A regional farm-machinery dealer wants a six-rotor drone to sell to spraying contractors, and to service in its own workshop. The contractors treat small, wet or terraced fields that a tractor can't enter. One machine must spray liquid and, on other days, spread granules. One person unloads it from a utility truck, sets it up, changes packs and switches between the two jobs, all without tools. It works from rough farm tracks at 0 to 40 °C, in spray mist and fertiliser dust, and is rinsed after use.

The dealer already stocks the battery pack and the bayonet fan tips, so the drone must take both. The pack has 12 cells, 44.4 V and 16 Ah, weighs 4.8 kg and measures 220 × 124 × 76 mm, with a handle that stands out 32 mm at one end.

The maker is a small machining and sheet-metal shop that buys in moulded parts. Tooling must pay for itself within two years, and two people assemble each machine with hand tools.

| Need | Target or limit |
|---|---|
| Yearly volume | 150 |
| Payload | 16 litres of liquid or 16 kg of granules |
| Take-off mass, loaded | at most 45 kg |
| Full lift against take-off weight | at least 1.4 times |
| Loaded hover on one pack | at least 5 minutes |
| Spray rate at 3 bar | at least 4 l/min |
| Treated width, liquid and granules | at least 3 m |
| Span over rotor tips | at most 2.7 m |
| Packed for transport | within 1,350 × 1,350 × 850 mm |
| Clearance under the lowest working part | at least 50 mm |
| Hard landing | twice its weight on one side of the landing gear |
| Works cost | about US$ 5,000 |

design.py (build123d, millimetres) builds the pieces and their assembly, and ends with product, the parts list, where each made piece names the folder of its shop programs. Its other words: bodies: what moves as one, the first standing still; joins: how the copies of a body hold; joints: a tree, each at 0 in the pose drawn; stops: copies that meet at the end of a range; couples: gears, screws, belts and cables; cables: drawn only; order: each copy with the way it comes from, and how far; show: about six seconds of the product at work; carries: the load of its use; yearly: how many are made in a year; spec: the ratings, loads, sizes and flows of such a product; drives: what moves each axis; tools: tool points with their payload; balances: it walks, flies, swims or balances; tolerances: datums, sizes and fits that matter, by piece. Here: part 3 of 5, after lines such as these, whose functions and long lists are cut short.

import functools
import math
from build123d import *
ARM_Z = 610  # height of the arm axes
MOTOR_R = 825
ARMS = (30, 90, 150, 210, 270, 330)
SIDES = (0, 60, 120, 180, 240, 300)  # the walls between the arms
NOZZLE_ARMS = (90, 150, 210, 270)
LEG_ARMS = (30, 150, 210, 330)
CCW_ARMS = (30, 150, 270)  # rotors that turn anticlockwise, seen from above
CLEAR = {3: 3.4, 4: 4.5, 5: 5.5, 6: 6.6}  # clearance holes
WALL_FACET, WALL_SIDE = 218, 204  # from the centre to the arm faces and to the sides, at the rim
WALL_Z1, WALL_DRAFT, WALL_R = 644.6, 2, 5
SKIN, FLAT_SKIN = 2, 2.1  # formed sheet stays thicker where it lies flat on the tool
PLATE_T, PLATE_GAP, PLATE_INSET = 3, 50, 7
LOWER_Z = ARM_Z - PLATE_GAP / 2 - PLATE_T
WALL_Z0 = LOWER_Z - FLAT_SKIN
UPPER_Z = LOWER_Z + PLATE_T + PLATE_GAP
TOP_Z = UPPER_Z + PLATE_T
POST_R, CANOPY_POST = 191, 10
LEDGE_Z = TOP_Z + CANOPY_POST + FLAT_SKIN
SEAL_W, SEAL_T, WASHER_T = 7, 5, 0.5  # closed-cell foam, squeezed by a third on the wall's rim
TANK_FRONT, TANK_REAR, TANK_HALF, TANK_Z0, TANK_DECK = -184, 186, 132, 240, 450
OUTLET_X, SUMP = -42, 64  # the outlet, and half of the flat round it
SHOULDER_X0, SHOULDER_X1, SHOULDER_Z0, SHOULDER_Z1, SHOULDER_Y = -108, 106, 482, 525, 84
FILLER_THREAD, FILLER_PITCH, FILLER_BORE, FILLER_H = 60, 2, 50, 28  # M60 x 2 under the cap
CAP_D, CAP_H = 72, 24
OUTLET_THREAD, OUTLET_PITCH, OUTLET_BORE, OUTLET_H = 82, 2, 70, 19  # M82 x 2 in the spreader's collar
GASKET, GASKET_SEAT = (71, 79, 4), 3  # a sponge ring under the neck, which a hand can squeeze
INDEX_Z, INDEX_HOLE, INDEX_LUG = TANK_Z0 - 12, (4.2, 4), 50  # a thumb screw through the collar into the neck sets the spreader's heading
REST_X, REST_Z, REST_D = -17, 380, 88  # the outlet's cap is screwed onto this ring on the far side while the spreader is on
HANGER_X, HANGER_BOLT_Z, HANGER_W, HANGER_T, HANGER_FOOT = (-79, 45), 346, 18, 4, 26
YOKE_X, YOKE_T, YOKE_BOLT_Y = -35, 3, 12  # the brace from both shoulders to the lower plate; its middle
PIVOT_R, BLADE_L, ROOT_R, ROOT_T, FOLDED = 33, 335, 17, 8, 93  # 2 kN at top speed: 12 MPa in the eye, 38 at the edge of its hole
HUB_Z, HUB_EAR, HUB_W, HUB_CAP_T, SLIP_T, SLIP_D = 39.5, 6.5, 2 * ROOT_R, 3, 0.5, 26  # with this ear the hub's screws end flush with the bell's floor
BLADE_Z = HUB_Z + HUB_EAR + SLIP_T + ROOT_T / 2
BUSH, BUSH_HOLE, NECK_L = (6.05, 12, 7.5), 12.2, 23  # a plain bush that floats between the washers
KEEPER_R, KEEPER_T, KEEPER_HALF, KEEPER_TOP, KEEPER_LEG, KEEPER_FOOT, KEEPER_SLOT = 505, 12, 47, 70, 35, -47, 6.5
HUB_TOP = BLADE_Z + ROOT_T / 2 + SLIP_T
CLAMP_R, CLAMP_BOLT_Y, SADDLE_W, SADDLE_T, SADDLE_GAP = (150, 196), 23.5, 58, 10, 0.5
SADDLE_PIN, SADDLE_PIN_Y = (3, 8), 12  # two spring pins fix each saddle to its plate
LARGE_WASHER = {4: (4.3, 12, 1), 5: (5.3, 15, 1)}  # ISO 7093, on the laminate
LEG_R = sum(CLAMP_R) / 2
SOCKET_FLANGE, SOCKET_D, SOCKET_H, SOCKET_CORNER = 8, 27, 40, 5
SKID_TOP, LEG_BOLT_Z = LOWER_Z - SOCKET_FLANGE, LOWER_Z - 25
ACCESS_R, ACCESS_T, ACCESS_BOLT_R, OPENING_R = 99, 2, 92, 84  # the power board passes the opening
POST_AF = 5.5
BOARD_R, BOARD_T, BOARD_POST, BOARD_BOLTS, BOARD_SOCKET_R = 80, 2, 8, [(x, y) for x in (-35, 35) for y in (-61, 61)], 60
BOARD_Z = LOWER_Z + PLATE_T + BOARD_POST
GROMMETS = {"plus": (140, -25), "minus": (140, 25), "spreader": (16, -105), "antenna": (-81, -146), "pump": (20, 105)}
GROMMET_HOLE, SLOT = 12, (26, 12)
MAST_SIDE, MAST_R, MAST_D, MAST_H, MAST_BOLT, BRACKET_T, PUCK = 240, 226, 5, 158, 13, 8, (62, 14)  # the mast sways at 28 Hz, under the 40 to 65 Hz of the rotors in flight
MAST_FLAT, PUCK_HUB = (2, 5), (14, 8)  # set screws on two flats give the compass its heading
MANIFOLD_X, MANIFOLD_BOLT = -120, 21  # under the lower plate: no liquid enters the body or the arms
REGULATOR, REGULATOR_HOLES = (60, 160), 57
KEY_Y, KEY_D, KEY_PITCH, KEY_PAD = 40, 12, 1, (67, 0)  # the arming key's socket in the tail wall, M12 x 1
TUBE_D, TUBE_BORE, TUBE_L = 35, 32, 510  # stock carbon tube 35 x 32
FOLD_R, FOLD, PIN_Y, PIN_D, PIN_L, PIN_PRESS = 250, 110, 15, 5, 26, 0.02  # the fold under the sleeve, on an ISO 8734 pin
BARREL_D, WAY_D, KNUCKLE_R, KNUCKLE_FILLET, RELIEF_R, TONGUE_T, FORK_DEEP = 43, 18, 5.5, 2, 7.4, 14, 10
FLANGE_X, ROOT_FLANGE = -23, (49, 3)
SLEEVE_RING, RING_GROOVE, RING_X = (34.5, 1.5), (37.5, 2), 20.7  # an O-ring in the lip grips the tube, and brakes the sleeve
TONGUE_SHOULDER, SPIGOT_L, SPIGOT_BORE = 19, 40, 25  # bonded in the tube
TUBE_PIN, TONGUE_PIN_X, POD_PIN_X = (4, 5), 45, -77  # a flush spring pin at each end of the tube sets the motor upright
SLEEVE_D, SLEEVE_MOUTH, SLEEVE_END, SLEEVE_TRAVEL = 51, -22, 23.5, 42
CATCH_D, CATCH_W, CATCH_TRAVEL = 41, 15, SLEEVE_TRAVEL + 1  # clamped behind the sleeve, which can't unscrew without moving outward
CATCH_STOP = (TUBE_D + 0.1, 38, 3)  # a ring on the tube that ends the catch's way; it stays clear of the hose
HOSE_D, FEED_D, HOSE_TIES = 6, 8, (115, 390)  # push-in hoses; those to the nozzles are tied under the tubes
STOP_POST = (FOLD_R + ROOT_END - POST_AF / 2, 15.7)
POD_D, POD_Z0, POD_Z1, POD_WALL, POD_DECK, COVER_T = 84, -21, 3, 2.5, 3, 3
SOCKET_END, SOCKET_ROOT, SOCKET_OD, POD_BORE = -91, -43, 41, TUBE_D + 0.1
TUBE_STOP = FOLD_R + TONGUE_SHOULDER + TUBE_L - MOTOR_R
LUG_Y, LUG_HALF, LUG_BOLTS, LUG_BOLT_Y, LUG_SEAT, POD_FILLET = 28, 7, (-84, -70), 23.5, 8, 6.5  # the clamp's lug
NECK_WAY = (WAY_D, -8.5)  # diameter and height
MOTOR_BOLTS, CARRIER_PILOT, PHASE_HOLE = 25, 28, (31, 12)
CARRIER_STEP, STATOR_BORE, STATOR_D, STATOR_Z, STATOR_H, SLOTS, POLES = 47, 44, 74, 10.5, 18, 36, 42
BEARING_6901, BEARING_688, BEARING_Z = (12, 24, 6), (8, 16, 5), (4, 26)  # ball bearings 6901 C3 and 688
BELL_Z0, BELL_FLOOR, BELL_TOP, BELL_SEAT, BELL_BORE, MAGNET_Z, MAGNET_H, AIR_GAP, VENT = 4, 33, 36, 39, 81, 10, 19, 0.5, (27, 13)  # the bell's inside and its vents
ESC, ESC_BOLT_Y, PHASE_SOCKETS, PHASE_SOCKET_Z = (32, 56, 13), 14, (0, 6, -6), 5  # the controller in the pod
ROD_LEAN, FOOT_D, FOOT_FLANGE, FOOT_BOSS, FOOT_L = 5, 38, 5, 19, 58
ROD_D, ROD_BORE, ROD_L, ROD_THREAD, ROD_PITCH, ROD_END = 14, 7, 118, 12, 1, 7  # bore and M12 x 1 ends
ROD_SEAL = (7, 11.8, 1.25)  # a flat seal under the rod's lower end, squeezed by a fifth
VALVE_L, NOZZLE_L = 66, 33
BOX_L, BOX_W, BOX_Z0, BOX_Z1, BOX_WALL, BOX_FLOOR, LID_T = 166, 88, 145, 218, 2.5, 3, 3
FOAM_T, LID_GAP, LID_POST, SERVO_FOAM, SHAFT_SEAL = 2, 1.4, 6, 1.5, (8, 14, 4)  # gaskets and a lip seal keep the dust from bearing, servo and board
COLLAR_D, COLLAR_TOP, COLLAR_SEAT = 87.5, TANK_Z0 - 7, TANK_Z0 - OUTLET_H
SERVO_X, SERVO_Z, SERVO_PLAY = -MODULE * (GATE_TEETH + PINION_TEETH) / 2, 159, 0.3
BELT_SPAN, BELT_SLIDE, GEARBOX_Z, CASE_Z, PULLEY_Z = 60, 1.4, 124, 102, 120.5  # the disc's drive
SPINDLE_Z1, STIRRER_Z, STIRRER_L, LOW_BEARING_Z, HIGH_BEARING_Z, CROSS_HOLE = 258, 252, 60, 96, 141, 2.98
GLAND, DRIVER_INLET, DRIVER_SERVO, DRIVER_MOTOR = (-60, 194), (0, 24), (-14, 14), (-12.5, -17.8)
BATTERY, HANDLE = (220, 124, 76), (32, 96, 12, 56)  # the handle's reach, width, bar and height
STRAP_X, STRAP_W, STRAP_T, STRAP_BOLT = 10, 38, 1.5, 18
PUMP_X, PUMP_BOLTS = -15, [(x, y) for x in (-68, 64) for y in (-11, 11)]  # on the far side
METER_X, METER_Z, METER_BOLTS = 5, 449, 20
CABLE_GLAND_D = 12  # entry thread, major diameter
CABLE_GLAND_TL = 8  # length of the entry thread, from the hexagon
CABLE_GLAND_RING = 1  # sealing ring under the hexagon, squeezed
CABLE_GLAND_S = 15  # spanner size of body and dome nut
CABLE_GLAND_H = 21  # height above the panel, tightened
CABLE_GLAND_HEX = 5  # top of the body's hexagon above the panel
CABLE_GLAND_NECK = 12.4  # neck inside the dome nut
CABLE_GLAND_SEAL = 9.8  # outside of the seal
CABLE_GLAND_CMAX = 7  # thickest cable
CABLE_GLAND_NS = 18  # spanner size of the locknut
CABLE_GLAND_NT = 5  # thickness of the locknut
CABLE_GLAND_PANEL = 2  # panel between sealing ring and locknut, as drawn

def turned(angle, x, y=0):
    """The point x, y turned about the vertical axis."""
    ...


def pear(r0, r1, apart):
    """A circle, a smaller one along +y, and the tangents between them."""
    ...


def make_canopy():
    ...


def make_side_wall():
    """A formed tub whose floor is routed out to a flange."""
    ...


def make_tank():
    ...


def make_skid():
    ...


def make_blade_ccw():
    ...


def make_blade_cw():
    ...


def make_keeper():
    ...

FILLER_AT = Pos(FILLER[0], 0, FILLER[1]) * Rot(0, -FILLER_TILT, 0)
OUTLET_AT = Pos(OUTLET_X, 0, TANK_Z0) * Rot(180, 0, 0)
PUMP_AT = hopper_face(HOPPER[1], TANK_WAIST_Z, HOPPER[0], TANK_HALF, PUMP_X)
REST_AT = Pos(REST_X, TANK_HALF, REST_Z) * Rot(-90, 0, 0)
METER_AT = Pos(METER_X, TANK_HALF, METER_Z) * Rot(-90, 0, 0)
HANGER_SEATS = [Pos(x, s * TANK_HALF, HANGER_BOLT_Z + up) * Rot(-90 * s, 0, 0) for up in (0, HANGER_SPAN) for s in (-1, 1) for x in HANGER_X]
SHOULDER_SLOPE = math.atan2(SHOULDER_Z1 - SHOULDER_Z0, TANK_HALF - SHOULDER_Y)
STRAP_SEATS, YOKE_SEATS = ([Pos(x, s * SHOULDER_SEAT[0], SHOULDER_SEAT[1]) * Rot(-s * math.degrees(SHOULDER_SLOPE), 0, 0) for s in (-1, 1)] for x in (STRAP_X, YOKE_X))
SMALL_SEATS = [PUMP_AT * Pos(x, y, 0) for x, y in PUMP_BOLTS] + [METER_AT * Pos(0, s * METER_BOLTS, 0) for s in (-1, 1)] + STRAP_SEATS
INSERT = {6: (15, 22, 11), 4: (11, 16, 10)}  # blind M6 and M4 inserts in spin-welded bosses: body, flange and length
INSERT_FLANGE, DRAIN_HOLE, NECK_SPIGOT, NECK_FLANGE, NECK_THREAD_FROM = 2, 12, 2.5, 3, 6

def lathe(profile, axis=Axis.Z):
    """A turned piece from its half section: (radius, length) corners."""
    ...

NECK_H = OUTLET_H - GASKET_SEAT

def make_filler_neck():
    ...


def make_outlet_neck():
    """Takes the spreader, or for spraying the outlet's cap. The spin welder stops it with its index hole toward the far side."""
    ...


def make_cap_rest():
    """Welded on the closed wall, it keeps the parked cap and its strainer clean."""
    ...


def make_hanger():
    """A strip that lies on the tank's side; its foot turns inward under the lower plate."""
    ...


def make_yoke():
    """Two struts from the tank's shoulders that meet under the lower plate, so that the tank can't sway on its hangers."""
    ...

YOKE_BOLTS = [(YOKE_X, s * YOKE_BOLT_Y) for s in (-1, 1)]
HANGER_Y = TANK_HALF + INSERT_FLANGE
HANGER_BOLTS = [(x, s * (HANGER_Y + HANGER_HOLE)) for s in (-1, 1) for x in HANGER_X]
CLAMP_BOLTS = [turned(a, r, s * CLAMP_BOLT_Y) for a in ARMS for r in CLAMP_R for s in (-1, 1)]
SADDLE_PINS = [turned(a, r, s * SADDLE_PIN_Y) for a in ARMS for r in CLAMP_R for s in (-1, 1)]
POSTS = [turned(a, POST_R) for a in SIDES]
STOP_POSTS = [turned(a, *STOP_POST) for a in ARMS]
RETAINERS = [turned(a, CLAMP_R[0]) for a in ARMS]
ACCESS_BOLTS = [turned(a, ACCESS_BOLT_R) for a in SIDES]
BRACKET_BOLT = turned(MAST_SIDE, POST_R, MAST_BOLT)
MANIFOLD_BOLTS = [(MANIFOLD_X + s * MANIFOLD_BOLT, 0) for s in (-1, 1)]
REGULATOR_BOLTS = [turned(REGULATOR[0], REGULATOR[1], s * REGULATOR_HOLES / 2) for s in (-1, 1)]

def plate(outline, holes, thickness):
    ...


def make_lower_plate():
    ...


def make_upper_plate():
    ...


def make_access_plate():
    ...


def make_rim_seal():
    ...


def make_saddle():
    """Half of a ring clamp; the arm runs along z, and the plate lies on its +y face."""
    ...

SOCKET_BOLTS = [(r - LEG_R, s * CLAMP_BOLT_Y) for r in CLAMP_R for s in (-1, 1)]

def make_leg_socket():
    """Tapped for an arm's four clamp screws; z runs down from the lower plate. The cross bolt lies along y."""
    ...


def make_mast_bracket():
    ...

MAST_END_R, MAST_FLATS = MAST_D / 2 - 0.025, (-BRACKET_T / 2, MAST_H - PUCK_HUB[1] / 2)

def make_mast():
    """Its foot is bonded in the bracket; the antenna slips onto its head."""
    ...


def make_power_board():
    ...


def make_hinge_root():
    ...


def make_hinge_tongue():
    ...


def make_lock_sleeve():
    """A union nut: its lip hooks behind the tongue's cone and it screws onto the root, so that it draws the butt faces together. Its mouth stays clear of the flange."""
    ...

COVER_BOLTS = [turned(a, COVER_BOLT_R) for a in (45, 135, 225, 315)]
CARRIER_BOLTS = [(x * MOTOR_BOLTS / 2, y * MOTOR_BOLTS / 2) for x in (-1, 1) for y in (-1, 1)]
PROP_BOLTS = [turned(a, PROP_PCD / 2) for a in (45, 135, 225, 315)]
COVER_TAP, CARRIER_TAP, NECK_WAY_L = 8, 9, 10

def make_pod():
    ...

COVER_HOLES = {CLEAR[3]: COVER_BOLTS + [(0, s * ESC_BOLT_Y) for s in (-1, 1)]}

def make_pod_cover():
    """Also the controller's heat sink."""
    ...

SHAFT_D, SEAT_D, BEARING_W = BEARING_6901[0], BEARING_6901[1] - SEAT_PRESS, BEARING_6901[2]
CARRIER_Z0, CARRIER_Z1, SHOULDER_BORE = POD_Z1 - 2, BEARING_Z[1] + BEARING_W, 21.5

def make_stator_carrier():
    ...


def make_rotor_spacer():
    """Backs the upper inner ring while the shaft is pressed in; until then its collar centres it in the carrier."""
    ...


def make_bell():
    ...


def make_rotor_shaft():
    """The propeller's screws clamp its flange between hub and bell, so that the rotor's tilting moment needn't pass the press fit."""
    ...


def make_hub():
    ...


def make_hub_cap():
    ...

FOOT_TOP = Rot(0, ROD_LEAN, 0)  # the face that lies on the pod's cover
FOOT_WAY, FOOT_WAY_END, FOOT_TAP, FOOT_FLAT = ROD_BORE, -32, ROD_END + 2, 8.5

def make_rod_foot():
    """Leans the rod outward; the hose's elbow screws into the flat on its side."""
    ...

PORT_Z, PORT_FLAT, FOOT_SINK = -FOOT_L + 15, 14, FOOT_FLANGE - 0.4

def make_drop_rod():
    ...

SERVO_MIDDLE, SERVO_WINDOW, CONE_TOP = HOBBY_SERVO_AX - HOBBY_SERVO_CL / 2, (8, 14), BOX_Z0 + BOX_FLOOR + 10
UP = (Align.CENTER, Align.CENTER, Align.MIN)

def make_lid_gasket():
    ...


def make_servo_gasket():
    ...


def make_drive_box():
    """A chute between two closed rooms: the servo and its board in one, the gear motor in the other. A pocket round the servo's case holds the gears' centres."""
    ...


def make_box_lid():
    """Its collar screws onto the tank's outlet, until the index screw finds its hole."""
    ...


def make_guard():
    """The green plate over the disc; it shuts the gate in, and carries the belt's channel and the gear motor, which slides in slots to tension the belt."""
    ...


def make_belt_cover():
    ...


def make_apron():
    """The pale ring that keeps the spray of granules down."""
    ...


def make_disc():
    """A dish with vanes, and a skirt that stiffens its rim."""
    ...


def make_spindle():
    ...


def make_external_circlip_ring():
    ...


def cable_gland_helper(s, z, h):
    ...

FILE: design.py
def make_cable_gland_body():
    r, top, end = CABLE_GLAND_D / 2, 0.66 * CABLE_GLAND_H, CABLE_GLAND_RING - CABLE_GLAND_TL
    with BuildPart() as body:
        add(cable_gland_helper(CABLE_GLAND_S, CABLE_GLAND_RING, CABLE_GLAND_HEX - CABLE_GLAND_RING))
        with BuildSketch(Plane.XZ):  # entry thread below, neck for the dome nut above
            Polygon((0, end), (r - 0.7, end), (r, end + 0.7), (r, CABLE_GLAND_RING + 0.5), (CABLE_GLAND_NECK / 2, CABLE_GLAND_RING + 0.5), (CABLE_GLAND_NECK / 2, top), (0, top), align=None)
        revolve(axis=Axis.Z)
        with BuildSketch(Plane.XZ):  # cable bore, and the pocket of the seal
            Polygon((0, -CABLE_GLAND_TL - 1), (CABLE_GLAND_CMAX / 2 + 0.4, -CABLE_GLAND_TL - 1), (CABLE_GLAND_CMAX / 2 + 0.4, CABLE_GLAND_HEX), (CABLE_GLAND_SEAL / 2, CABLE_GLAND_HEX), (CABLE_GLAND_SEAL / 2, top + 1), (0, top + 1), align=None)
        revolve(axis=Axis.Z, mode=Mode.SUBTRACT)
    return body.part


def make_cable_gland_seal():
    with BuildPart() as seal:
        with BuildSketch(Plane.XZ):
            Polygon((CABLE_GLAND_CMAX / 2, CABLE_GLAND_HEX), (CABLE_GLAND_SEAL / 2 - 0.05, CABLE_GLAND_HEX), (CABLE_GLAND_SEAL / 2 - 0.05, 0.7 * CABLE_GLAND_H), (CABLE_GLAND_CMAX / 2 + 0.6, 0.93 * CABLE_GLAND_H), (CABLE_GLAND_CMAX / 2, 0.93 * CABLE_GLAND_H), align=None)
        revolve(axis=Axis.Z)
        with BuildSketch():  # the sealing ring under the hexagon
            Circle(CABLE_GLAND_S / 2)
            Circle(CABLE_GLAND_D / 2 + 0.1, mode=Mode.SUBTRACT)
        extrude(amount=CABLE_GLAND_RING)
    return seal.part


def make_cable_gland_dome_nut():
    low, mouth = CABLE_GLAND_HEX + 1, CABLE_GLAND_CMAX / 2 + 0.7
    with BuildPart() as nut:
        add(cable_gland_helper(CABLE_GLAND_S, low, 0.64 * CABLE_GLAND_H - low))
        with BuildSketch(Plane.XZ):  # the rounded dome
            with BuildLine():
                Polyline((0, low), (0.48 * CABLE_GLAND_S, low), (0.48 * CABLE_GLAND_S, 0.7 * CABLE_GLAND_H))
                RadiusArc((0.48 * CABLE_GLAND_S, 0.7 * CABLE_GLAND_H), (mouth + 0.5, CABLE_GLAND_H), -0.42 * CABLE_GLAND_S)
                Polyline((mouth + 0.5, CABLE_GLAND_H), (0, CABLE_GLAND_H), (0, low))
            make_face()
        revolve(axis=Axis.Z)
        with BuildSketch(Plane.XZ):  # thread, then the cone that squeezes the seal
            Polygon((0, low - 1), (CABLE_GLAND_NECK / 2 + 0.05, low - 1), (CABLE_GLAND_NECK / 2 + 0.05, 0.67 * CABLE_GLAND_H), (CABLE_GLAND_SEAL / 2, 0.7 * CABLE_GLAND_H + 0.1), (mouth, 0.93 * CABLE_GLAND_H), (mouth, CABLE_GLAND_H + 1), (0, CABLE_GLAND_H + 1), align=None)
        revolve(axis=Axis.Z, mode=Mode.SUBTRACT)
    return nut.part


def make_cable_gland_locknut():
    with BuildPart() as nut:
        add(cable_gland_helper(CABLE_GLAND_NS, CABLE_GLAND_PANEL, CABLE_GLAND_NT), rotation=(180, 0, 0))
        Cylinder(CABLE_GLAND_D / 2 + 0.05, 4 * CABLE_GLAND_H, mode=Mode.SUBTRACT)
    return nut.part


# ---------------------------------------------------------------- standard parts

KEY = {3: 2.5, 4: 3, 5: 4, 6: 5}
COARSE = {3: 0.5, 4: 0.7, 5: 0.8, 6: 1}


@functools.cache
def make_screw(kind, d, length):
    """ISO 4762 "cap", ISO 7380 "button" or ISO 10642 "sunk"."""
    shank = [(0, -length), (0.38 * d, -length), (d / 2, 0.12 * d - length)]
    if kind == "cap":
        r = {3: 5.5, 4: 7, 5: 8.5}[d] / 2
        head, key = [(d / 2, 0), (r, 0), (r, 0.9 * d), (0.9 * r, d), (0, d)], KEY[d]
    elif kind == "button":
        r, h = {3: 5.7, 4: 7.6, 5: 9.5, 6: 10.5}[d] / 2, 0.55 * d
        head, key = [(d / 2, 0), (r, 0), (r, 0.15 * h), (0.9 * r, 0.45 * h), (0.55 * r, h), (0, h)], KEY[d] * 0.8
    else:
        head, key = [(d / 2, -0.62 * d), (1.12 * d, 0), (0, 0)], KEY[d] * 0.8
    with BuildPart() as screw:
        add(lathe(shank + head))
        with BuildSketch(Plane.XY.offset(head[-1][1])):
            RegularPolygon(key / 2, 6, major_radius=False)
        extrude(amount=-0.4 * d, mode=Mode.SUBTRACT)
    return screw.part


@functools.cache
def make_tapping_screw(d, length):
    r, h = 0.95 * d, 0.83 * d
    with BuildPart() as screw:
        add(lathe([(0, -length), (0.1 * d, -length), (d / 2, 0.8 * d - length), (d / 2, 0), (r, 0), (r, 0.58 * h), (0.65 * r, h), (0, h)]))
        with BuildSketch(Plane.XY.offset(h)), PolarLocations(0, 2, angular_range=180):
            Rectangle(d, 0.2 * d)
        extrude(amount=-h / 2, mode=Mode.SUBTRACT)
    return screw.part


def hexagon(flats, z0, z1):
    with BuildPart() as bar:
        with BuildSketch(Plane.XY.offset(z0)):
            RegularPolygon(flats / 2, 6, major_radius=False)
        extrude(amount=z1 - z0)
    return bar.part


@functools.cache
def make_lock_nut(d):
    flats, body, high = {3: (5.5, 2.4, 4), 4: (7, 3.2, 5), 5: (8, 4.7, 6.2), 6: (10, 5.2, 7)}[d]
    with BuildPart() as nut:
        add(hexagon(flats, 0, body))
        add(lathe([(0, body), (0.47 * flats, body), (0.4 * flats, high), (0, high)]))
        Hole(d / 2, high)
    return nut.part


def make_ring(bore, d, high):
    return lathe([(bore / 2, 0), (d / 2, 0), (d / 2, high), (bore / 2, high)])


def make_pin(d, length):
    return lathe([(0, 0), (0.4 * d, 0), (d / 2, 0.1 * d), (d / 2, length - 0.1 * d), (0.4 * d, length), (0, length)])


def make_spring_pin(d, length):
    """ISO 8752, as it sits in its hole."""
    r, c = d / 2, 0.1 * d
    with BuildPart() as pin:
        add(lathe([(0.6 * r, 0), (r - c, 0), (r, 2 * c), (r, length - 2 * c), (r - c, length), (0.6 * r, length)]))
        Box(d, c, length, align=(Align.MIN, Align.CENTER, Align.MIN), mode=Mode.SUBTRACT)
    return pin.part


def make_set_screw(d, length):
    with BuildPart() as screw:
        add(lathe([(0, -length), (0.38 * d, -length), (d / 2, 0.12 * d - length), (d / 2, 0), (0, 0)]))
        with BuildSketch():
            RegularPolygon(d / 4, 6, major_radius=False)
        extrude(amount=-d / 2, mode=Mode.SUBTRACT)
    return screw.part


def make_thumb_screw(d, length):
    """DIN 464."""
    return lathe([(0, -length), (0.38 * d, -length), (d / 2, 0.12 * d - length), (d / 2, 0), (d, 0), (d, 1.5 * d), (1.9 * d, 1.5 * d), (2 * d, 1.6 * d), (2 * d, 2.3 * d), (1.9 * d, 2.4 * d), (0, 2.4 * d)])


def make_shaft_seal(shaft, d, wide):
    """Its closed back and dust lip look up, into the chute."""
    r, out = shaft / 2, d / 2 + 0.1
    return lathe([(out - 0.4, 0), (out, 0.6), (out, wide), (r - 0.15, wide), (r + 0.4, wide - 1.2), (r - 0.2, 1), (r + 0.3, 0.4), (r + 1.1, 0.4), (r + 1.1, wide - 1.2), (out - 1, wide - 1.2), (out - 1, 0)])


def make_standoff(length, stud=0):
    with BuildPart() as post:
        add(hexagon(POST_AF, 0, length))
        with Locations((0, 0, length), *[(0, 0, 0)] * (not stud)):
            Hole(3 / 2, min(length - 2 * bool(stud), 12))
        if stud:
            add(lathe([(0, -stud), (1.5, -stud), (1.5, 0), (0, 0)]))
    return post.part


def make_o_ring(bore, cord):
    with BuildPart() as ring:
        Torus((bore + cord) / 2, cord / 2)
    return ring.part


def make_v_ring():
    """Stands on the back of the root's flange; its lip lies on the side wall round the arm's hole."""
    r = BARREL_D / 2
    return lathe([(r, 0), (r + 3.5, 0), (r + 4.5, -4.5), (r + 1.6, -4.5), (r + 4.5, -7), (r + 3.3, -8.4), (r, -5.5)], Axis.X)


def make_cable_tie(d):
    """Drawn tight round a cable, its head bears on a bushing and takes the pull."""
    with BuildPart() as tie:
        with Locations((d / 2 + 1.8, 0, 0)):
            Box(3.6, 5, 4.7, align=UP)
        add(make_ring(d, d + 2, 2.5).moved(Pos(0, 0, 1.1)))
    return tie.part


def make_hose_tie():
    """Round an arm's tube and the hose under it."""
    apart = (TUBE_D + HOSE_D) / 2
    with BuildPart() as tie:
        with BuildSketch():
            add(pear(TUBE_D / 2 + 1, HOSE_D / 2 + 1, apart))
            with Locations((0, apart + HOSE_D / 2 + 2)):
                Rectangle(5, 4)
            add(pear(TUBE_D / 2, HOSE_D / 2, apart), mode=Mode.SUBTRACT)
        extrude(amount=3.6 / 2, both=True)
    return tie.part


def make_bushing(hole):
    """Snaps into a 3 mm plate, and guards a cable from its edge."""
    r = hole / 2
    return lathe([(r - 1.2, 1.5), (r - 1.2, -PLATE_T - 2.5), (r - 0.4, -PLATE_T - 2.5), (r + 0.4, -PLATE_T), (r, -PLATE_T), (r, 0), (r + 2, 0), (r + 2, 1.5)])


def make_broaching_nut():
    """Its knurled shank cuts into the laminate."""
    return lathe([(1.5, -1.5), (2.13, -1.5), (2.13, 0), (2.8, 0), (2.8, 1.5), (1.5, 1.5)])


def make_inner_ring(bore, d, wide):
    r, out, c = bore / 2, (bore + 0.32 * (d - bore)) / 2, 0.25
    return lathe([(r + c, 0), (out, 0), (out, wide), (r + c, wide), (r, wide - c), (r, c)])


def make_outer_ring(bore, d, wide):
    seal, race = (bore + 0.36 * (d - bore)) / 2, (bore + 0.72 * (d - bore)) / 2
    return lathe([(seal, 0.3), (race, 0.3), (race, 0), (d / 2 - 0.25, 0), (d / 2, 0.25), (d / 2, wide - 0.25), (d / 2 - 0.25, wide), (race, wide), (race, wide - 0.3), (seal, wide - 0.3)])


def make_insert(size):
    """A closed polyethylene boss, moulded round a threaded insert; body and flange are spin-welded to the tank's wall."""
    body, flange, length = INSERT[size]
    return lathe([(0, -length), (body / 2, -length), (body / 2, 0), (flange / 2, 0), (flange / 2, INSERT_FLANGE), (size / 2, INSERT_FLANGE), (size / 2, 2 - length), (0, 2 - length)])


# ---------------------------------------------------------------- bought units


def tab(length, width):
    with BuildSketch() as outline:
        RectangleRounded(length, width, 4.5)
    return outline.sketch


def make_sleeve_catch():
    """A bicycle's quick-release seat clamp; the arm runs along x, and the slit on top passes over the tube's pin."""
    with BuildPart() as catch:
        with BuildSketch(Plane.YZ):
            Circle(CATCH_D / 2)
            with Locations((0, CATCH_D / 2)):
                Rectangle(15, 16)
            Circle(TUBE_D / 2, mode=Mode.SUBTRACT)
            with Locations((0, CATCH_D / 2)):
                Rectangle(5, 17, mode=Mode.SUBTRACT)
        extrude(amount=CATCH_W)
        with Locations((CATCH_W / 2, 0, CATCH_D / 2 + 4)):
            Cylinder(2.5, 24, rotation=(90, 0, 0))
        with Locations((0, -12, CATCH_D / 2 + 4)):
            Box(36, 5, 8, align=(Align.MIN, Align.CENTER, Align.CENTER))  # the lever
    return catch.part


def make_key_socket():
    """Its flange lies on the outside of the wall; z points outward."""
    r = KEY_D / 2
    return lathe([(0, -18), (r, -18), (r, 0), (9, 0), (9, 2), (3, 2), (3, -10), (0, -10)])


def make_key_nut():
    r = KEY_D / 2
    return lathe([(r, -SKIN - 4), (8.5, -SKIN - 4), (8.5, -SKIN), (r, -SKIN)])


def make_arming_key():
    return lathe([(0, -9.5), (3, -9.5), (3, 2), (8, 2), (8, 24), (0, 24)])


def make_arm_tube():
    with BuildPart() as tube:
        add(lathe([(TUBE_BORE / 2, 0), (TUBE_D / 2, 0), (TUBE_D / 2, TUBE_L), (TUBE_BORE / 2, TUBE_L)], Axis.X))
        with Locations(*[(x - TONGUE_SHOULDER, 0, TUBE_D / 2) for x in (TONGUE_PIN_X, MOTOR_R - FOLD_R + POD_PIN_X)]):
            Hole(TUBE_PIN[0] / 2, TUBE_PIN[1])
    return tube.part


WINDING_R, WINDING_OUT = (26, 35), 3

def make_stator():
    """Laminations with their windings."""
    with BuildPart() as stator:
        with BuildSketch():
            Circle(STATOR_D / 2)
            Circle(STATOR_BORE / 2, mode=Mode.SUBTRACT)
            with PolarLocations(STATOR_D / 2, SLOTS, 180 / SLOTS):
                Rectangle(3, 1.6, mode=Mode.SUBTRACT)
        extrude(amount=STATOR_H)
        with BuildSketch(Plane.XY.offset(-WINDING_OUT)), PolarLocations(sum(WINDING_R) / 2, SLOTS):
            Rectangle(WINDING_R[1] - WINDING_R[0], 4.2)
        extrude(amount=STATOR_H + 2 * WINDING_OUT)
    return stator.part


def make_magnet_ring():
    """Magnets bonded in a steel ring."""
    with BuildPart() as ring:
        with BuildSketch():
            Circle(BELL_BORE / 2 - 0.04)
            Circle(STATOR_D / 2 + AIR_GAP, mode=Mode.SUBTRACT)
            with PolarLocations(STATOR_D / 2 + AIR_GAP, POLES):
                Rectangle(3, 0.9, mode=Mode.SUBTRACT)
        extrude(amount=MAGNET_H)
    return ring.part


def make_module(length, width, height, sockets=0, bolts=()):
    """A cased board with a chamfered top edge, and sockets in both ends."""
    with BuildPart() as case:
        with BuildSketch():
            RectangleRounded(length, width, 6)
        extrude(amount=height)
        chamfer(case.edges().group_by(Axis.Z)[-1], 1)
        if sockets:
            with Locations((0, 0, height / 2)), GridLocations(length, (width - 12) / sockets, 2, sockets):
                Box(6, (width - 12) / sockets - 2, 4, mode=Mode.SUBTRACT)
        if bolts:
            with Locations(*bolts):
                Hole(3 / 2, 9)
    return case.part


def make_motor_controller():
    """The motor's leads plug into three bullet sockets."""
    with BuildPart() as controller:
        add(make_module(*ESC, bolts=COVER_HOLES[CLEAR[3]][-2:]))
        with Locations(*[Location((ESC[0] / 2, y, PHASE_SOCKET_Z), (0, 90, 0)) for y in PHASE_SOCKETS]):
            Hole(4 / 2, 8)
    return controller.part


def make_radio():
    with BuildPart() as radio:
        add(make_module(52, 66, 20, 2))
        with Locations((0, 0, 20)):
            Hole(17, 6)
            Cylinder(7, 12, align=(Align.CENTER, Align.CENTER, Align.MAX))
            with PolarLocations(11, 7):
                Box(12, 1.2, 8, align=(Align.CENTER, Align.CENTER, Align.MAX))
    return radio.part


def make_regulator():
    with BuildPart() as regulator:
        add(make_module(34, 47, 24))
        add(plate(tab(10, REGULATOR_HOLES + 10), {CLEAR[3]: [(0, s * REGULATOR_HOLES / 2) for s in (-1, 1)]}, 2))
    return regulator.part


def make_antenna():
    r, h, hub, deep = PUCK[0] / 2, PUCK[1], PUCK_HUB[0] / 2, PUCK_HUB[1]
    with BuildPart() as antenna:
        add(lathe([(MAST_D / 2, -deep), (hub, -deep), (hub, 0), (r - 3, 0), (r, 3), (r, h - 4), (r - 4, h), (0, h), (0, 0), (MAST_D / 2, 0)]))
        with Locations(Location((0, 0, -deep / 2), (0, 90, 0))):
            Cylinder(3 / 2, 2 * hub, align=UP, mode=Mode.SUBTRACT)
    return antenna.part


def xt60_outline(grow):
    """The XT60's key: its chamfered end, toward +y, is the minus pole."""
    with BuildSketch() as outline:
        Rectangle(8.2 + 2 * grow, 15.6 + 2 * grow)
        chamfer(outline.vertices().group_by(Axis.Y)[-1], 2.4 + grow / 2)
    return outline.sketch


def make_xt60_socket():
    with BuildPart() as socket:
        extrude(xt60_outline(0), amount=6)
        extrude(xt60_outline(-1), amount=13)
    return socket.part


def make_xt60_plug():
    with BuildPart() as plug:
        extrude(xt60_outline(0), amount=12)
        extrude(xt60_outline(-1.01), amount=7, mode=Mode.SUBTRACT)
    return plug.part


def make_inline_plug(d, length):
    """A mated pair, along z."""
    r = d / 2
    return lathe([(0, 0), (0.7 * r, 0), (r, 0.2 * length), (r, 0.48 * length), (0.85 * r, 0.5 * length), (r, 0.52 * length), (r, 0.8 * length), (0.7 * r, length), (0, length)])


def make_battery():
    with BuildPart() as battery:
        Box(*BATTERY, align=UP)
        fillet(battery.edges(), 5)
        reach, width, bar, high = HANDLE
        with BuildSketch(Plane.XY.offset(high)), Locations((BATTERY[0] / 2, 0)):
            RectangleRounded(2 * reach, width, bar)
            RectangleRounded(2 * reach - bar, width - bar, bar / 2, mode=Mode.SUBTRACT)
        extrude(amount=bar / 2, both=True)
    return battery.part


def make_strap():
    """Webbing from shoulder to shoulder, drawn down on the battery."""
    top, lift = TANK_DECK + BATTERY[2], INSERT_FLANGE / math.cos(SHOULDER_SLOPE)
    down = lambda run: (TANK_HALF - run * math.cos(SHOULDER_SLOPE), SHOULDER_Z0 + lift + run * math.sin(SHOULDER_SLOPE))
    half = [down(STRAP_BOLT - 11), down((top - lift - SHOULDER_Z0) / math.sin(SHOULDER_SLOPE))]
    out = (STRAP_T * math.sin(SHOULDER_SLOPE), STRAP_T * math.cos(SHOULDER_SLOPE))
    outer = [(half[0][0] + out[0], half[0][1] + out[1]), (half[1][0] + STRAP_T * math.tan(SHOULDER_SLOPE / 2), top + STRAP_T)]
    other = lambda run: [(-y, z) for y, z in run[::-1]]
    with BuildPart() as strap:
        with BuildSketch(Plane.YZ.offset(STRAP_X)):
            Polygon(*outer, *other(outer), *(half + other(half))[::-1], align=None)
        extrude(amount=STRAP_W / 2, both=True)
        with Locations(*STRAP_SEATS):
            Hole(CLEAR[4] / 2, 5)
    return strap.part


def make_filler_cap():
    r, floor = CAP_D / 2, FILLER_H
    low = floor + 3 - CAP_H
    with BuildPart() as cap:
        add(lathe([(FILLER_THREAD / 2, low), (r - 1.5, low), (r - 1.5, floor + 1), (r - 4, floor + 3), (10, floor + 3), (9, floor + 5), (0.75, floor + 5), (0.75, floor), (FILLER_THREAD / 2, floor)]))
        with BuildSketch(Plane.XY.offset(low)), PolarLocations(r - 1.5, 16):
            Circle(1.5)
        extrude(amount=CAP_H - 3)
    return cap.part


CAP_SEAT, STRAINER = NECK_H + 6, (44, 12)


def make_outlet_cap():
    """For spraying it takes the spreader's place, so that the pump draws from the tank's lowest point."""
    r, low = REST_D / 2, TANK_Z0 - COLLAR_TOP
    with BuildPart() as cap:
        add(lathe([(OUTLET_THREAD / 2, low), (r - 1, low), (r - 1, NECK_H + 1), (r - 3, NECK_H + 3), (DRAIN_HOLE, NECK_H + 3), (DRAIN_HOLE - 1, CAP_SEAT), (DRAIN_HOLE / 2, CAP_SEAT), (DRAIN_HOLE / 2, NECK_H), (OUTLET_THREAD / 2, NECK_H)]))
        with BuildSketch(Plane.XY.offset(low)), PolarLocations(r - 1, 18):
            Circle(1.2)
        extrude(amount=NECK_H - low)
    return cap.part


def make_strainer():
    r, top = STRAINER[0] / 2, NECK_H - STRAINER[1]
    return lathe([(r, NECK_H), (r - 2, top), (0, top), (0, top + 0.5), (r - 2.5, top + 0.5), (r - 0.5, NECK_H)])


def along_x(profile, place):
    return place * lathe(profile, Axis.X)


def make_elbow(thread, tube, reach=21, high=13):
    """A push-in elbow: the stem points to -z, the hose goes in from +x."""
    r, bore = tube / 2 + 3.2, tube / 2 - 1.5
    with BuildPart() as elbow:
        add(hexagon(thread + 4, 0, 4))
        add(lathe([(0, -5), (thread / 2, -5), (thread / 2, 0), (r - 1.5, 0), (r - 1.5, high), (0, high)]))
        add(along_x([(0, -r + 1), (r - 2, -r + 1), (r, 3 - r), (r, reach - 2.5), (r - 2, reach - 2.5), (r - 2, reach - 1), (r, reach - 1), (r, reach), (0, reach)], Pos(0, 0, high)))
        add(along_x([(0, -bore), (bore, -bore), (bore, 5), (tube / 2, 5), (tube / 2, reach), (0, reach)], Pos(0, 0, high)), mode=Mode.SUBTRACT)
        Hole(bore - 0.1, high)
    return elbow.part


def make_nozzle_valve():
    """Holder with strainer, a diaphragm that stops the drip, and a swivel whose lock nut sets the fan across the flight path; it hangs toward -z from the rod's shoulder at z = 0."""
    with BuildPart() as valve:
        add(lathe([(0, 0), (9, 0), (9, -10), (7.5, -12), (7.5, -38), (10, -40), (10, -52), (8, -52), (8, -VALVE_L - 8), (0, -VALVE_L - 8)]))
        add(along_x([(0, -32), (6, -32), (7, -25), (11.5, -24), (11.5, -12), (8, -11), (8, 0), (0, 0)], Pos(0, 0, -24)))
        Hole(ROD_THREAD / 2, ROD_END + 1)
        Hole(2.5, 2 * VALVE_L)
    return valve.part


def make_nozzle():
    """Bayonet cap with two wings and a fan tip."""
    with BuildPart() as nozzle:
        add(lathe([(8, 0), (12, 0), (12, -16), (9, -20), (8, -NOZZLE_L + 4), (5, -NOZZLE_L), (0.6, -NOZZLE_L), (0.6, 4 - NOZZLE_L), (2.5, 6 - NOZZLE_L), (2.5, -8), (8, -8)]))
        with Locations((13.5, 0, -7), (-13.5, 0, -7)):
            Box(6, 4, 14)
        with Locations((0, 0, -NOZZLE_L)):
            Box(12, 1.5, 4, mode=Mode.SUBTRACT)
    return nozzle.part


PUMP_AXIS, PUMP_PORT, PUSH_IN = 28, (-48, 36), 14  # the shaft over the feet; x of the ports and their reach; how deep a hose goes into its socket


def push_in_ports(reach, place):
    """Two opposed sockets for the 8 mm hose, with their release collars: the outside, and the way through."""
    r = FEED_D / 2 + 3.2
    outside = [(r, reach - 2.5), (r - 2, reach - 2.5), (r - 2, reach - 1), (r, reach - 1), (r, reach), (0, reach)]
    bore = [(2.5, reach - PUSH_IN), (FEED_D / 2, reach - PUSH_IN), (FEED_D / 2, reach), (0, reach)]
    return [along_x([(radius, -x) for radius, x in reversed(half)] + half, place) for half in (outside, bore)]


def make_pump():
    """Motor, eccentric housing and a head with five screws and two push-in ports, on a foot that is screwed down beyond both ends."""
    at = Pos(0, 0, PUMP_AXIS)
    ports, way = push_in_ports(PUMP_PORT[1], Pos(PUMP_PORT[0], 0, PUMP_AXIS + 18) * Rot(0, 0, 90))
    (x0, _), (x1, half) = PUMP_BOLTS[0], PUMP_BOLTS[-1]
    with BuildPart() as pump:
        add(along_x([(0, -25), (20, -25), (20, 52), (18, 55), (6, 55), (6, 58), (0, 58)], at))
        with Locations((-43, 0, PUMP_AXIS + 3)):
            Box(38, 40, 48)
        fillet(pump.edges().filter_by(Axis.Z).group_by(Axis.X)[0], 9)
        with Locations(*[(x, y, PUMP_AXIS + 27) for x, y in ((-58, 0), (-48, 16), (-48, -16), (-28, 16), (-28, -16))]):
            Cylinder(2.7, 4)
        add(ports)
        add(way, mode=Mode.SUBTRACT)
        add(plate(Pos((x0 + x1) / 2, 0) * tab(x1 - x0 + 12, 2 * half + 12), {CLEAR[4]: PUMP_BOLTS}, 3))
        Box(28, 16, 12, align=UP)
        add(along_x([(0, -52), (10, -52), (10, -36), (2.55, -36), (2.55, 56), (0, 56)], at), mode=Mode.SUBTRACT)
        with Locations((-44, 0, PUMP_AXIS - 15)):
            Cylinder(1, 16, mode=Mode.SUBTRACT)  # weep hole
    return pump.part


def make_pump_shaft():
    with BuildPart() as shaft:
        add(lathe([(0, -50), (2.5, -50), (2.5, 55.9), (0, 55.9)], Axis.X))
        add(along_x([(0, -48), (8, -48), (8, -36.1), (0, -36.1)], Pos(0, 0, 1.2)))
    return shaft.part


METER_AXIS, METER_PORT = 12, 30


def make_flowmeter():
    ports, way = push_in_ports(METER_PORT, Pos(0, 0, METER_AXIS))
    with BuildPart() as meter:
        add(plate(tab(12, 2 * METER_BOLTS + 12), {CLEAR[4]: [(0, s * METER_BOLTS) for s in (-1, 1)]}, 3))
        Cylinder(15, 22, align=UP)
        add(ports)
        add(way, mode=Mode.SUBTRACT)
    return meter.part


MANIFOLD, MANIFOLD_PORT, MANIFOLD_AXIS = (30, 44, 20), 8, 12


def make_manifold():
    """One 8 mm inlet from +x, and two 6 mm outlets to each side."""
    length, width, _ = MANIFOLD
    with BuildPart() as manifold:
        add(plate(tab(2 * MANIFOLD_BOLT + 12, 12), {CLEAR[3]: [(s * MANIFOLD_BOLT, 0) for s in (-1, 1)]}, 2))
        Box(*MANIFOLD, align=UP)
        with Locations(*[Location((x * MANIFOLD_PORT, y * width / 2, MANIFOLD_AXIS), (90, 0, 0)) for x in (-1, 1) for y in (-1, 1)]):
            Hole(HOSE_D / 2, PUSH_IN)
            Hole(2, width / 2)
        with Locations(Location((length / 2, 0, MANIFOLD_AXIS), (0, 90, 0))):
            Hole(FEED_D / 2, PUSH_IN)
            Hole(2.5, length - 3)
    return manifold.part


# ---------------------------------------------------------------- places

DOWN = Rot(180, 0, 0)
FOLDS = [Rot(0, 0, a) * Pos(FOLD_R, 0, ARM_Z) for a in ARMS]
PODS = [Rot(0, 0, a) * Pos(MOTOR_R, 0, ARM_Z) for a in ARMS]
LEGS = [Rot(0, 0, a) * Pos(LEG_R, 0, 0) for a in LEG_ARMS]
COVER_Z = POD_Z0 - COVER_T
RODS = [pod * Pos(0, 0, COVER_Z) * Rot(0, -ROD_LEAN, 0) for a, pod in zip(ARMS, PODS) if a in NOZZLE_ARMS]
ELBOW_AT = Pos(-FOOT_FLAT, 0, PORT_Z) * Rot(0, -90, 0)
PIVOTS = [pod * Pos(0, s * PIVOT_R, 0) * Rot(0, 0, s * (90 + FOLDED)) for pod in PODS for s in (1, -1)]
SPREADER = Pos(OUTLET_X, 0, 0)
SERVO_AT = SPREADER * Pos(SERVO_X, 0, SERVO_Z) * Rot(0, 0, 90) * DOWN
GEARBOX_AT = SPREADER * Pos(BELT_SPAN, 0, GEARBOX_Z) * DOWN
PULLEYS = [SPREADER * Pos(x, 0, PULLEY_Z) * Rot(0, 0, 180) * DOWN for x in (0, BELT_SPAN)]
SEAT = Pos(0, 0, INSERT_FLANGE)
DRAIN_AT = REST_AT * Pos(0, 0, CAP_SEAT)
GLAND_AT = SPREADER * Pos(GLAND[0], BOX_W / 2, GLAND[1]) * Rot(-90, 0, 0)
KEY_AT = Pos(WALL_SIDE - (WALL_Z1 - ARM_Z) * math.tan(math.radians(WALL_DRAFT)), KEY_Y, ARM_Z) * Rot(0, 90 + WALL_DRAFT, 0)
MAST_SCREWS = [Pos(*BRACKET_BOLT, LOWER_Z + PLATE_T), Rot(0, 0, MAST_SIDE) * Pos(POST_R, 0, WALL_Z0 - BRACKET_T) * DOWN]
MAST_AT = Rot(0, 0, MAST_SIDE) * Pos(MAST_R, 0, WALL_Z0)
BOARD_TOP, DECK_TOP, FLOOR_TOP = BOARD_Z + BOARD_T, TOP_Z + ACCESS_T, LOWER_Z + PLATE_T
NUT_BOLTS = [turned(a, LEG_R + x, y) for a in ARMS if a not in LEG_ARMS for x, y in SOCKET_BOLTS]
WASHER_4, WASHER_5 = LARGE_WASHER[4][2], LARGE_WASHER[5][2]
MODULE_R, MODULE_SIDES = 127, {"Radio": 0, "Power module": 60, "Bus hub": 240, "Receiver": 300}
MODULES = {name: Rot(0, 0, a) * Pos(MODULE_R, 0, TOP_Z) for name, a in MODULE_SIDES.items()}
REGULATOR_AT = Rot(0, 0, REGULATOR[0]) * Pos(REGULATOR[1], 0, FLOOR_TOP)
MANIFOLD_AT = Pos(MANIFOLD_X, 0, LOWER_Z) * DOWN
MAIN_PLUG, LINE_PLUG_L, MAIN_LEAD, MOTOR_LEAD, SPREADER_LEAD = (14, 38), 52, 8, 4.4, 5.5  # 6 and 12 AWG
MAIN_PLUGS = [Location(Plane(at, z_dir=(0.42, 0, -0.9))) for at in ((183, -33, 472), (192, 25, 453))]
LINE_PLUG = Location(Plane((197, 22, 337), z_dir=(0.15, 0.87, 0.47)))


def at(points, z):
    return [Pos(x, y, z) for x, y in points]


def inside(places, points, z):
    return [place * p for place in places for p in at(points, z)]


if __name__ == "__main__":
    cap, button, sunk = (functools.partial(make_screw, kind) for kind in ("cap", "button", "sunk"))
    copies = lambda piece, places: [place * piece for place in places]
    assembly = Compound(children=[
        Pos(0, 0, LOWER_Z) * make_lower_plate(),  # Lower plate-1
        Pos(0, 0, UPPER_Z) * make_upper_plate(),  # Upper plate-1
        Pos(0, 0, TOP_Z) * make_access_plate(),  # Access plate-1
        Pos() * make_side_wall(),  # Side wall-1
        KEY_AT * make_key_socket(),  # Key socket-1
        KEY_AT * make_key_nut(),  # Key nut-1
        KEY_AT * make_arming_key(),  # Arming key-1
        Pos() * make_canopy(),  # Canopy-1
        Pos(0, 0, TOP_Z + CANOPY_POST - SEAL_T) * make_rim_seal(),  # Rim seal-1
        *copies(make_saddle(), [Rot(0, 0, a) * Pos(r, 0, ARM_Z) * Rot(0, 0, 90) * Rot(way, 0, 0) for way in (-90, 90) for a in ARMS for r in CLAMP_R]),  # Saddle
        *copies(make_spring_pin(*SADDLE_PIN), at(SADDLE_PINS, LOWER_Z) + at(SADDLE_PINS, TOP_Z - SADDLE_PIN[1])),  # Saddle pin
        *copies(make_ring(*LARGE_WASHER[4]), at(CLAMP_BOLTS, TOP_Z) + at(NUT_BOLTS, LOWER_Z - WASHER_4) + at(YOKE_BOLTS, FLOOR_TOP)),  # Clamp washer
        *copies(cap(4, 65), at(CLAMP_BOLTS, TOP_Z + WASHER_4)),  # Clamp screw
        *copies(make_lock_nut(4), [p * DOWN for p in at(NUT_BOLTS, LOWER_Z - WASHER_4)]),  # Clamp nut
        *copies(button(3, 14), at(RETAINERS, TOP_Z)),  # Retaining screw
        *copies(make_standoff(PLATE_GAP), [Rot(0, 0, a) * Pos(POST_R, 0, FLOOR_TOP) for a in SIDES] + [Rot(0, 0, a) * Pos(*STOP_POST, FLOOR_TOP) * Rot(0, 0, 30) for a in ARMS]),  # Post
        *copies(make_standoff(CANOPY_POST, 6), at(POSTS, TOP_Z)),  # Canopy post
        *copies(make_ring(3.2, 7, WASHER_T), at(POSTS, LEDGE_Z)),  # Canopy washer
        *copies(button(3, 8), at(POSTS, LEDGE_Z + WASHER_T)),  # Canopy screw
        *copies(button(3, 12), [Rot(0, 0, a) * Pos(POST_R, 0, WALL_Z0) * DOWN for a in SIDES if a != MAST_SIDE]),  # Wall screw
        *copies(button(3, 8), [p * DOWN for p in at(STOP_POSTS, LOWER_Z)] + at(STOP_POSTS, TOP_Z)),  # Post screw
        *copies(make_broaching_nut(), [p * DOWN for p in at(ACCESS_BOLTS, UPPER_Z)]),  # Press nut
        *copies(button(3, 8), at(ACCESS_BOLTS, DECK_TOP)),  # Access screw
        *copies(make_bushing(GROMMET_HOLE), at(GROMMETS.values(), FLOOR_TOP)),  # Cable bushing
        *copies(make_cable_tie(MAIN_LEAD), at([GROMMETS["plus"], GROMMETS["minus"]], FLOOR_TOP + 1.5)),  # Main lead tie
        Pos(*GROMMETS["spreader"], FLOOR_TOP + 1.5) * make_cable_tie(SPREADER_LEAD),  # Cable tie-1
        GLAND_AT * make_cable_gland_body(),  # Gland body-1
        GLAND_AT * make_cable_gland_seal(),  # Gland seal-1
        GLAND_AT * make_cable_gland_dome_nut(),  # Gland dome-1
        GLAND_AT * Pos(0, 0, CABLE_GLAND_PANEL - BOX_WALL) * make_cable_gland_locknut(),  # Gland locknut-1
        Pos(0, 0, BOARD_Z) * make_power_board(),  # Power board-1
        *copies(make_standoff(BOARD_POST), at(BOARD_BOLTS, FLOOR_TOP)),  # Board post
        *copies(button(3, 6), [p * DOWN for p in at(BOARD_BOLTS, LOWER_Z)] + at(BOARD_BOLTS, BOARD_TOP)),  # Board screw
        *copies(make_xt60_socket(), [Rot(0, 0, a) * Pos(BOARD_SOCKET_R, 0, BOARD_TOP) for a in ARMS]),  # Motor socket
        *copies(make_xt60_plug(), [Rot(0, 0, a) * Pos(BOARD_SOCKET_R, 0, BOARD_TOP + 6) for a in ARMS]),  # Motor plug
        Pos(0, 0, DECK_TOP) * make_module(72, 48, 22, 3),  # Flight controller-1
        MODULES["Radio"] * make_radio(),  # Radio-1
        MODULES["Power module"] * make_module(40, 54, 13, 2),  # Power module-1
        MODULES["Bus hub"] * make_module(44, 60, 14, 4),  # Bus hub-1
        MODULES["Receiver"] * make_module(40, 30, 12, 1),  # Receiver-1
        REGULATOR_AT * make_regulator(),  # Pump regulator-1
        MANIFOLD_AT * make_manifold(),  # Manifold-1
        *copies(button(3, 10), at(MANIFOLD_BOLTS, FLOOR_TOP) + at(REGULATOR_BOLTS, FLOOR_TOP + 2)),  # Module screw
        *copies(make_lock_nut(3), [p * DOWN for p in at(MANIFOLD_BOLTS, LOWER_Z - 2) + at(REGULATOR_BOLTS, LOWER_Z) + at([BRACKET_BOLT], WALL_Z0 - BRACKET_T)]),  # Module nut
        *copies(button(3, 20), MAST_SCREWS),  # Bracket screw
        Rot(0, 0, MAST_SIDE) * Pos(0, 0, WALL_Z0 - BRACKET_T) * make_mast_bracket(),  # Mast bracket-1
        MAST_AT * make_mast(),  # Mast-1
        MAST_AT * Pos(0, 0, MAST_H) * make_antenna(),  # Antenna-1
        *copies(make_set_screw(3, 5), [MAST_AT * Location((MAST_FLAT[0] + 5, 0, z), (0, 90, 0)) for z in MAST_FLATS]),  # Mast screw
        *copies(make_leg_socket(), [leg * Pos(0, 0, LOWER_Z) * DOWN for leg in LEGS]),  # Leg socket
        *copies(make_skid(), [Rot(0, 0, a) for a in (0, 180)]),  # Skid
        *copies(cap(5, 35), [leg * Pos(0, s * SOCKET_D / 2, LEG_BOLT_Z) * Rot(-90 * s, 0, 0) for leg, s in zip(LEGS, (1, -1, 1, -1))]),  # Leg bolt
        *copies(make_lock_nut(5), [leg * Pos(0, -s * SOCKET_D / 2, LEG_BOLT_Z) * Rot(90 * s, 0, 0) for leg, s in zip(LEGS, (1, -1, 1, -1))]),  # Leg nut
        *copies(make_hinge_root(), FOLDS),  # Hinge root
        *copies(make_pin(PIN_D, PIN_L), inside(FOLDS, [(0, PIN_Y)], -PIN_L / 2)),  # Hinge pin
        *copies(make_v_ring(), inside(FOLDS, [(FLANGE_X - ROOT_FLANGE[1], 0)], 0)),  # Arm seal
        *copies(make_o_ring(*SLEEVE_RING), [fold * Pos(RING_X, 0, 0) * Rot(0, 90, 0) for fold in FOLDS]),  # Sleeve ring
        *copies(make_hinge_tongue(), FOLDS),  # Hinge tongue
        *copies(make_lock_sleeve(), FOLDS),  # Lock sleeve
        *copies(make_sleeve_catch(), inside(FOLDS, [(SLEEVE_END, 0)], 0)),  # Sleeve catch
        *copies(make_ring(*CATCH_STOP), [fold * Pos(SLEEVE_END + CATCH_W + CATCH_TRAVEL, 0, 0) * Rot(0, 90, 0) for fold in FOLDS]),  # Catch stop
        *copies(make_arm_tube(), inside(FOLDS, [(TONGUE_SHOULDER, 0)], 0)),  # Arm tube
        *copies(make_spring_pin(*TUBE_PIN), [p for fold, pod in zip(FOLDS, PODS) for p in (fold * Pos(TONGUE_PIN_X, 0, TUBE_D / 2 - TUBE_PIN[1]), pod * Pos(POD_PIN_X, 0, SOCKET_OD / 2 - TUBE_PIN[1]))]),  # Tube pin
        *copies(make_hose_tie(), [fold * Pos(x, 0, 0) * Rot(0, 90, 0) * Rot(0, 0, -90) for a, fold in zip(ARMS, FOLDS) if a in NOZZLE_ARMS for x in HOSE_TIES]),  # Hose tie
        *copies(make_pod(), PODS),  # Pod
        *copies(button(4, 14), inside(PODS, [(x, LUG_BOLT_Y) for x in LUG_BOLTS], LUG_HALF)),  # Pod screw
        *copies(make_bushing(PHASE_HOLE[1]), [p * DOWN for p in inside(PODS, [(PHASE_HOLE[0], 0)], POD_Z1 - POD_DECK)]),  # Phase bushing
        *copies(make_ring(NECK_WAY[0] - 0.7, NECK_WAY[0] - 0.1, NECK_WAY_L), [pod * Pos(TUBE_STOP, 0, NECK_WAY[1]) * Rot(0, 90, 0) for pod in PODS]),  # Cable sleeve
        *copies(make_pod_cover(), inside(PODS, [(0, 0)], COVER_Z)),  # Pod cover
        *copies(button(3, 8), [p * DOWN for p in inside(PODS, COVER_BOLTS, COVER_Z)]),  # Cover screw
        *copies(make_motor_controller(), inside(PODS, [(0, 0)], POD_Z0)),  # Motor controller
        *copies(button(3, 8), [p * DOWN for p in inside([pod for a, pod in zip(ARMS, PODS) if a not in NOZZLE_ARMS], COVER_HOLES[CLEAR[3]][-2:], COVER_Z)]),  # Controller screw
        *copies(make_stator_carrier(), PODS),  # Stator carrier
        *copies(button(4, 10), [p * DOWN for p in inside(PODS, CARRIER_BOLTS, POD_Z1 - POD_DECK)]),  # Motor screw
        *copies(make_stator(), inside(PODS, [(0, 0)], STATOR_Z)),  # Stator
        *copies(make_outer_ring(*BEARING_6901), [pod * Pos(0, 0, z) for pod in PODS for z in BEARING_Z]),  # Rotor bearing outer
        *copies(make_inner_ring(*BEARING_6901), [pod * Pos(0, 0, z) for pod in PODS for z in BEARING_Z]),  # Rotor bearing inner
        *copies(make_rotor_spacer(), PODS),  # Rotor spacer
        *copies(make_ring(SHAFT_D + 0.1, 18, BELL_FLOOR - CARRIER_Z1), inside(PODS, [(0, 0)], CARRIER_Z1)),  # Shim
        *copies(make_bell(), PODS),  # Bell
        *copies(make_magnet_ring(), inside(PODS, [(0, 0)], MAGNET_Z)),  # Magnet ring
        *copies(make_rotor_shaft(), PODS),  # Rotor shaft
        *copies(make_external_circlip_ring(), inside(PODS, [(0, 0)], BEARING_Z[0] - 1)),  # Circlip
        *copies(make_hub(), inside(PODS, [(0, 0)], HUB_Z)),  # Hub
        *copies(make_hub_cap(), inside(PODS, [(0, 0)], HUB_TOP)),  # Hub cap
        *copies(cap(3, 25), inside(PODS, PROP_BOLTS, HUB_TOP + HUB_CAP_T)),  # Hub screw
        *copies(sunk(6, 30), [p * Pos(0, 0, HUB_Z + 0.08) * DOWN for p in PIVOTS]),  # Pivot screw
        *copies(make_lock_nut(6), inside(PIVOTS, [(0, 0)], HUB_TOP + HUB_CAP_T)),  # Pivot nut
        *copies(make_ring(6.2, SLIP_D, SLIP_T), [p * Pos(0, 0, z) for p in PIVOTS for z in (HUB_Z + HUB_EAR, HUB_TOP - SLIP_T)]),  # Friction washer
        *copies(make_ring(*BUSH), inside(PIVOTS, [(0, 0)], BLADE_Z - ROOT_T / 2)),  # Blade bush
        *copies(make_blade_ccw(), [p * Pos(0, 0, BLADE_Z) for k, p in enumerate(PIVOTS) if ARMS[k // 2] in CCW_ARMS]),  # Blade CCW
        *copies(make_blade_cw(), [p * Pos(0, 0, BLADE_Z) for k, p in enumerate(PIVOTS) if ARMS[k // 2] not in CCW_ARMS]),  # Blade CW
        *copies(make_keeper(), [Rot(0, 0, a) * Pos(KEEPER_R + KEEPER_T / 2, 0, ARM_Z) * Rot(0, 0, -90 if a in CCW_ARMS else 90) * Rot(90, 0, 0) for a in ARMS]),  # Keeper
        *copies(make_rod_foot(), RODS),  # Rod foot
        *copies(sunk(3, 14), [rod * FOOT_TOP * Pos(0, s * ESC_BOLT_Y, 0.09 - FOOT_SINK) * DOWN for rod in RODS for s in (-1, 1)]),  # Foot screw
        *copies(make_elbow(6, HOSE_D), [rod * ELBOW_AT for rod in RODS]),  # Hose elbow
        *copies(make_drop_rod(), inside(RODS, [(0, 0)], -FOOT_L)),  # Drop rod
        *copies(make_ring(*ROD_SEAL), inside(RODS, [(0, 0)], -FOOT_L - ROD_L - ROD_END - 1)),  # Rod seal
        *copies(make_nozzle_valve(), inside(RODS, [(0, 0)], -FOOT_L - ROD_L)),  # Nozzle valve
        *copies(make_nozzle(), [rod * Pos(0, 0, -FOOT_L - ROD_L - VALVE_L) * Rot(0, 0, 90 - a) for a, rod in zip(NOZZLE_ARMS, RODS)]),  # Nozzle
        Pos() * make_tank(),  # Tank-1
        FILLER_AT * make_filler_neck(),  # Filler neck-1
        FILLER_AT * make_filler_cap(),  # Filler cap-1
        OUTLET_AT * make_outlet_neck(),  # Outlet neck-1
        REST_AT * make_cap_rest(),  # Cap rest-1
        REST_AT * make_outlet_cap(),  # Outlet cap-1
        REST_AT * make_strainer(),  # Strainer-1
        SPREADER * Pos(0, INDEX_LUG, INDEX_Z) * Rot(-90, 0, 0) * make_thumb_screw(4, 12),  # Index screw-1
        SPREADER * Pos(0, 0, COLLAR_SEAT) * make_ring(*GASKET),  # Collar gasket-1
        *copies(make_insert(6), HANGER_SEATS + YOKE_SEATS),  # Hanger insert
        *copies(make_insert(4), SMALL_SEATS),  # Small insert
        *copies(make_hanger(), [Pos(x, s * HANGER_Y, HANGER_BOLT_Z) * Rot(0, 0, 90 - 90 * s) for s in (-1, 1) for x in HANGER_X]),  # Hanger
        *copies(button(6, 12), [seat * SEAT * Pos(0, 0, HANGER_T) for seat in HANGER_SEATS[:4]]),  # Tank screw
        *copies(button(6, 12), [seat * SEAT * Pos(0, 0, HANGER_T) for seat in HANGER_SEATS[4:]]),  # Stay screw
        *copies(button(5, 16), [p * DOWN for p in at(HANGER_BOLTS, LOWER_Z - HANGER_T)]),  # Hanger screw
        *copies(make_ring(*LARGE_WASHER[5]), at(HANGER_BOLTS, FLOOR_TOP)),  # Hanger washer
        *copies(make_lock_nut(5), at(HANGER_BOLTS, FLOOR_TOP + WASHER_5)),  # Hanger nut

        Pos(YOKE_X, 0, LOWER_Z) * make_yoke(),  # Yoke-1
        *copies(button(4, 14), at(YOKE_BOLTS, FLOOR_TOP + WASHER_4)),  # Yoke bolt
        *copies(make_lock_nut(4), [p * DOWN for p in at(YOKE_BOLTS, LOWER_Z - YOKE_T)]),  # Yoke nut
        *copies(button(6, 12), [seat * SEAT * Pos(0, 0, YOKE_T) for seat in YOKE_SEATS]),  # Yoke screw
        PUMP_AT * SEAT * make_pump(),  # Pump-1
        PUMP_AT * SEAT * Pos(0, 0, PUMP_AXIS) * make_pump_shaft(),  # Pump shaft-1
        METER_AT * SEAT * make_flowmeter(),  # Flowmeter-1
        DRAIN_AT * make_elbow(DRAIN_HOLE, FEED_D),  # Drain elbow-1
        *copies(button(4, 10), [seat * SEAT * Pos(0, 0, STRAP_T if seat in STRAP_SEATS else 3) for seat in SMALL_SEATS]),  # Insert screw
        Pos(0, 0, TANK_DECK) * make_battery(),  # Battery-1
        Pos() * make_strap(),  # Battery strap-1
        *copies(make_inline_plug(*MAIN_PLUG), MAIN_PLUGS[:1]),  # Red main plug
        *copies(make_inline_plug(*MAIN_PLUG), MAIN_PLUGS[1:]),  # Black main plug
        LINE_PLUG * make_inline_plug(13, LINE_PLUG_L),  # Spreader plug-1
        SPREADER * make_drive_box(),  # Drive box-1
        SPREADER * make_box_lid(),  # Box lid-1
        SPREADER * Pos(0, 0, BOX_Z1 - LID_GAP) * make_lid_gasket(),  # Lid gasket-1
        SPREADER * Pos(SERVO_X, 0, BOX_Z0 + BOX_FLOOR) * make_servo_gasket(),  # Servo gasket-1
        SPREADER * Pos(0, 0, CONE_TOP - SHAFT_SEAL[2]) * make_shaft_seal(*SHAFT_SEAL),  # Spindle seal-1
        SPREADER * make_guard(),  # Guard-1
        SPREADER * make_apron(),  # Apron-1
        SPREADER * make_belt_cover(),  # Belt cover-1
        SPREADER * make_disc(),  # Disc-1
        SPREADER * make_spindle(),  # Spindle-1
        SPREADER * Pos(0, STIRRER_L / 2, STIRRER_Z) * Rot(90, 0, 0) * make_pin(3, STIRRER_L),  # Stirrer-1
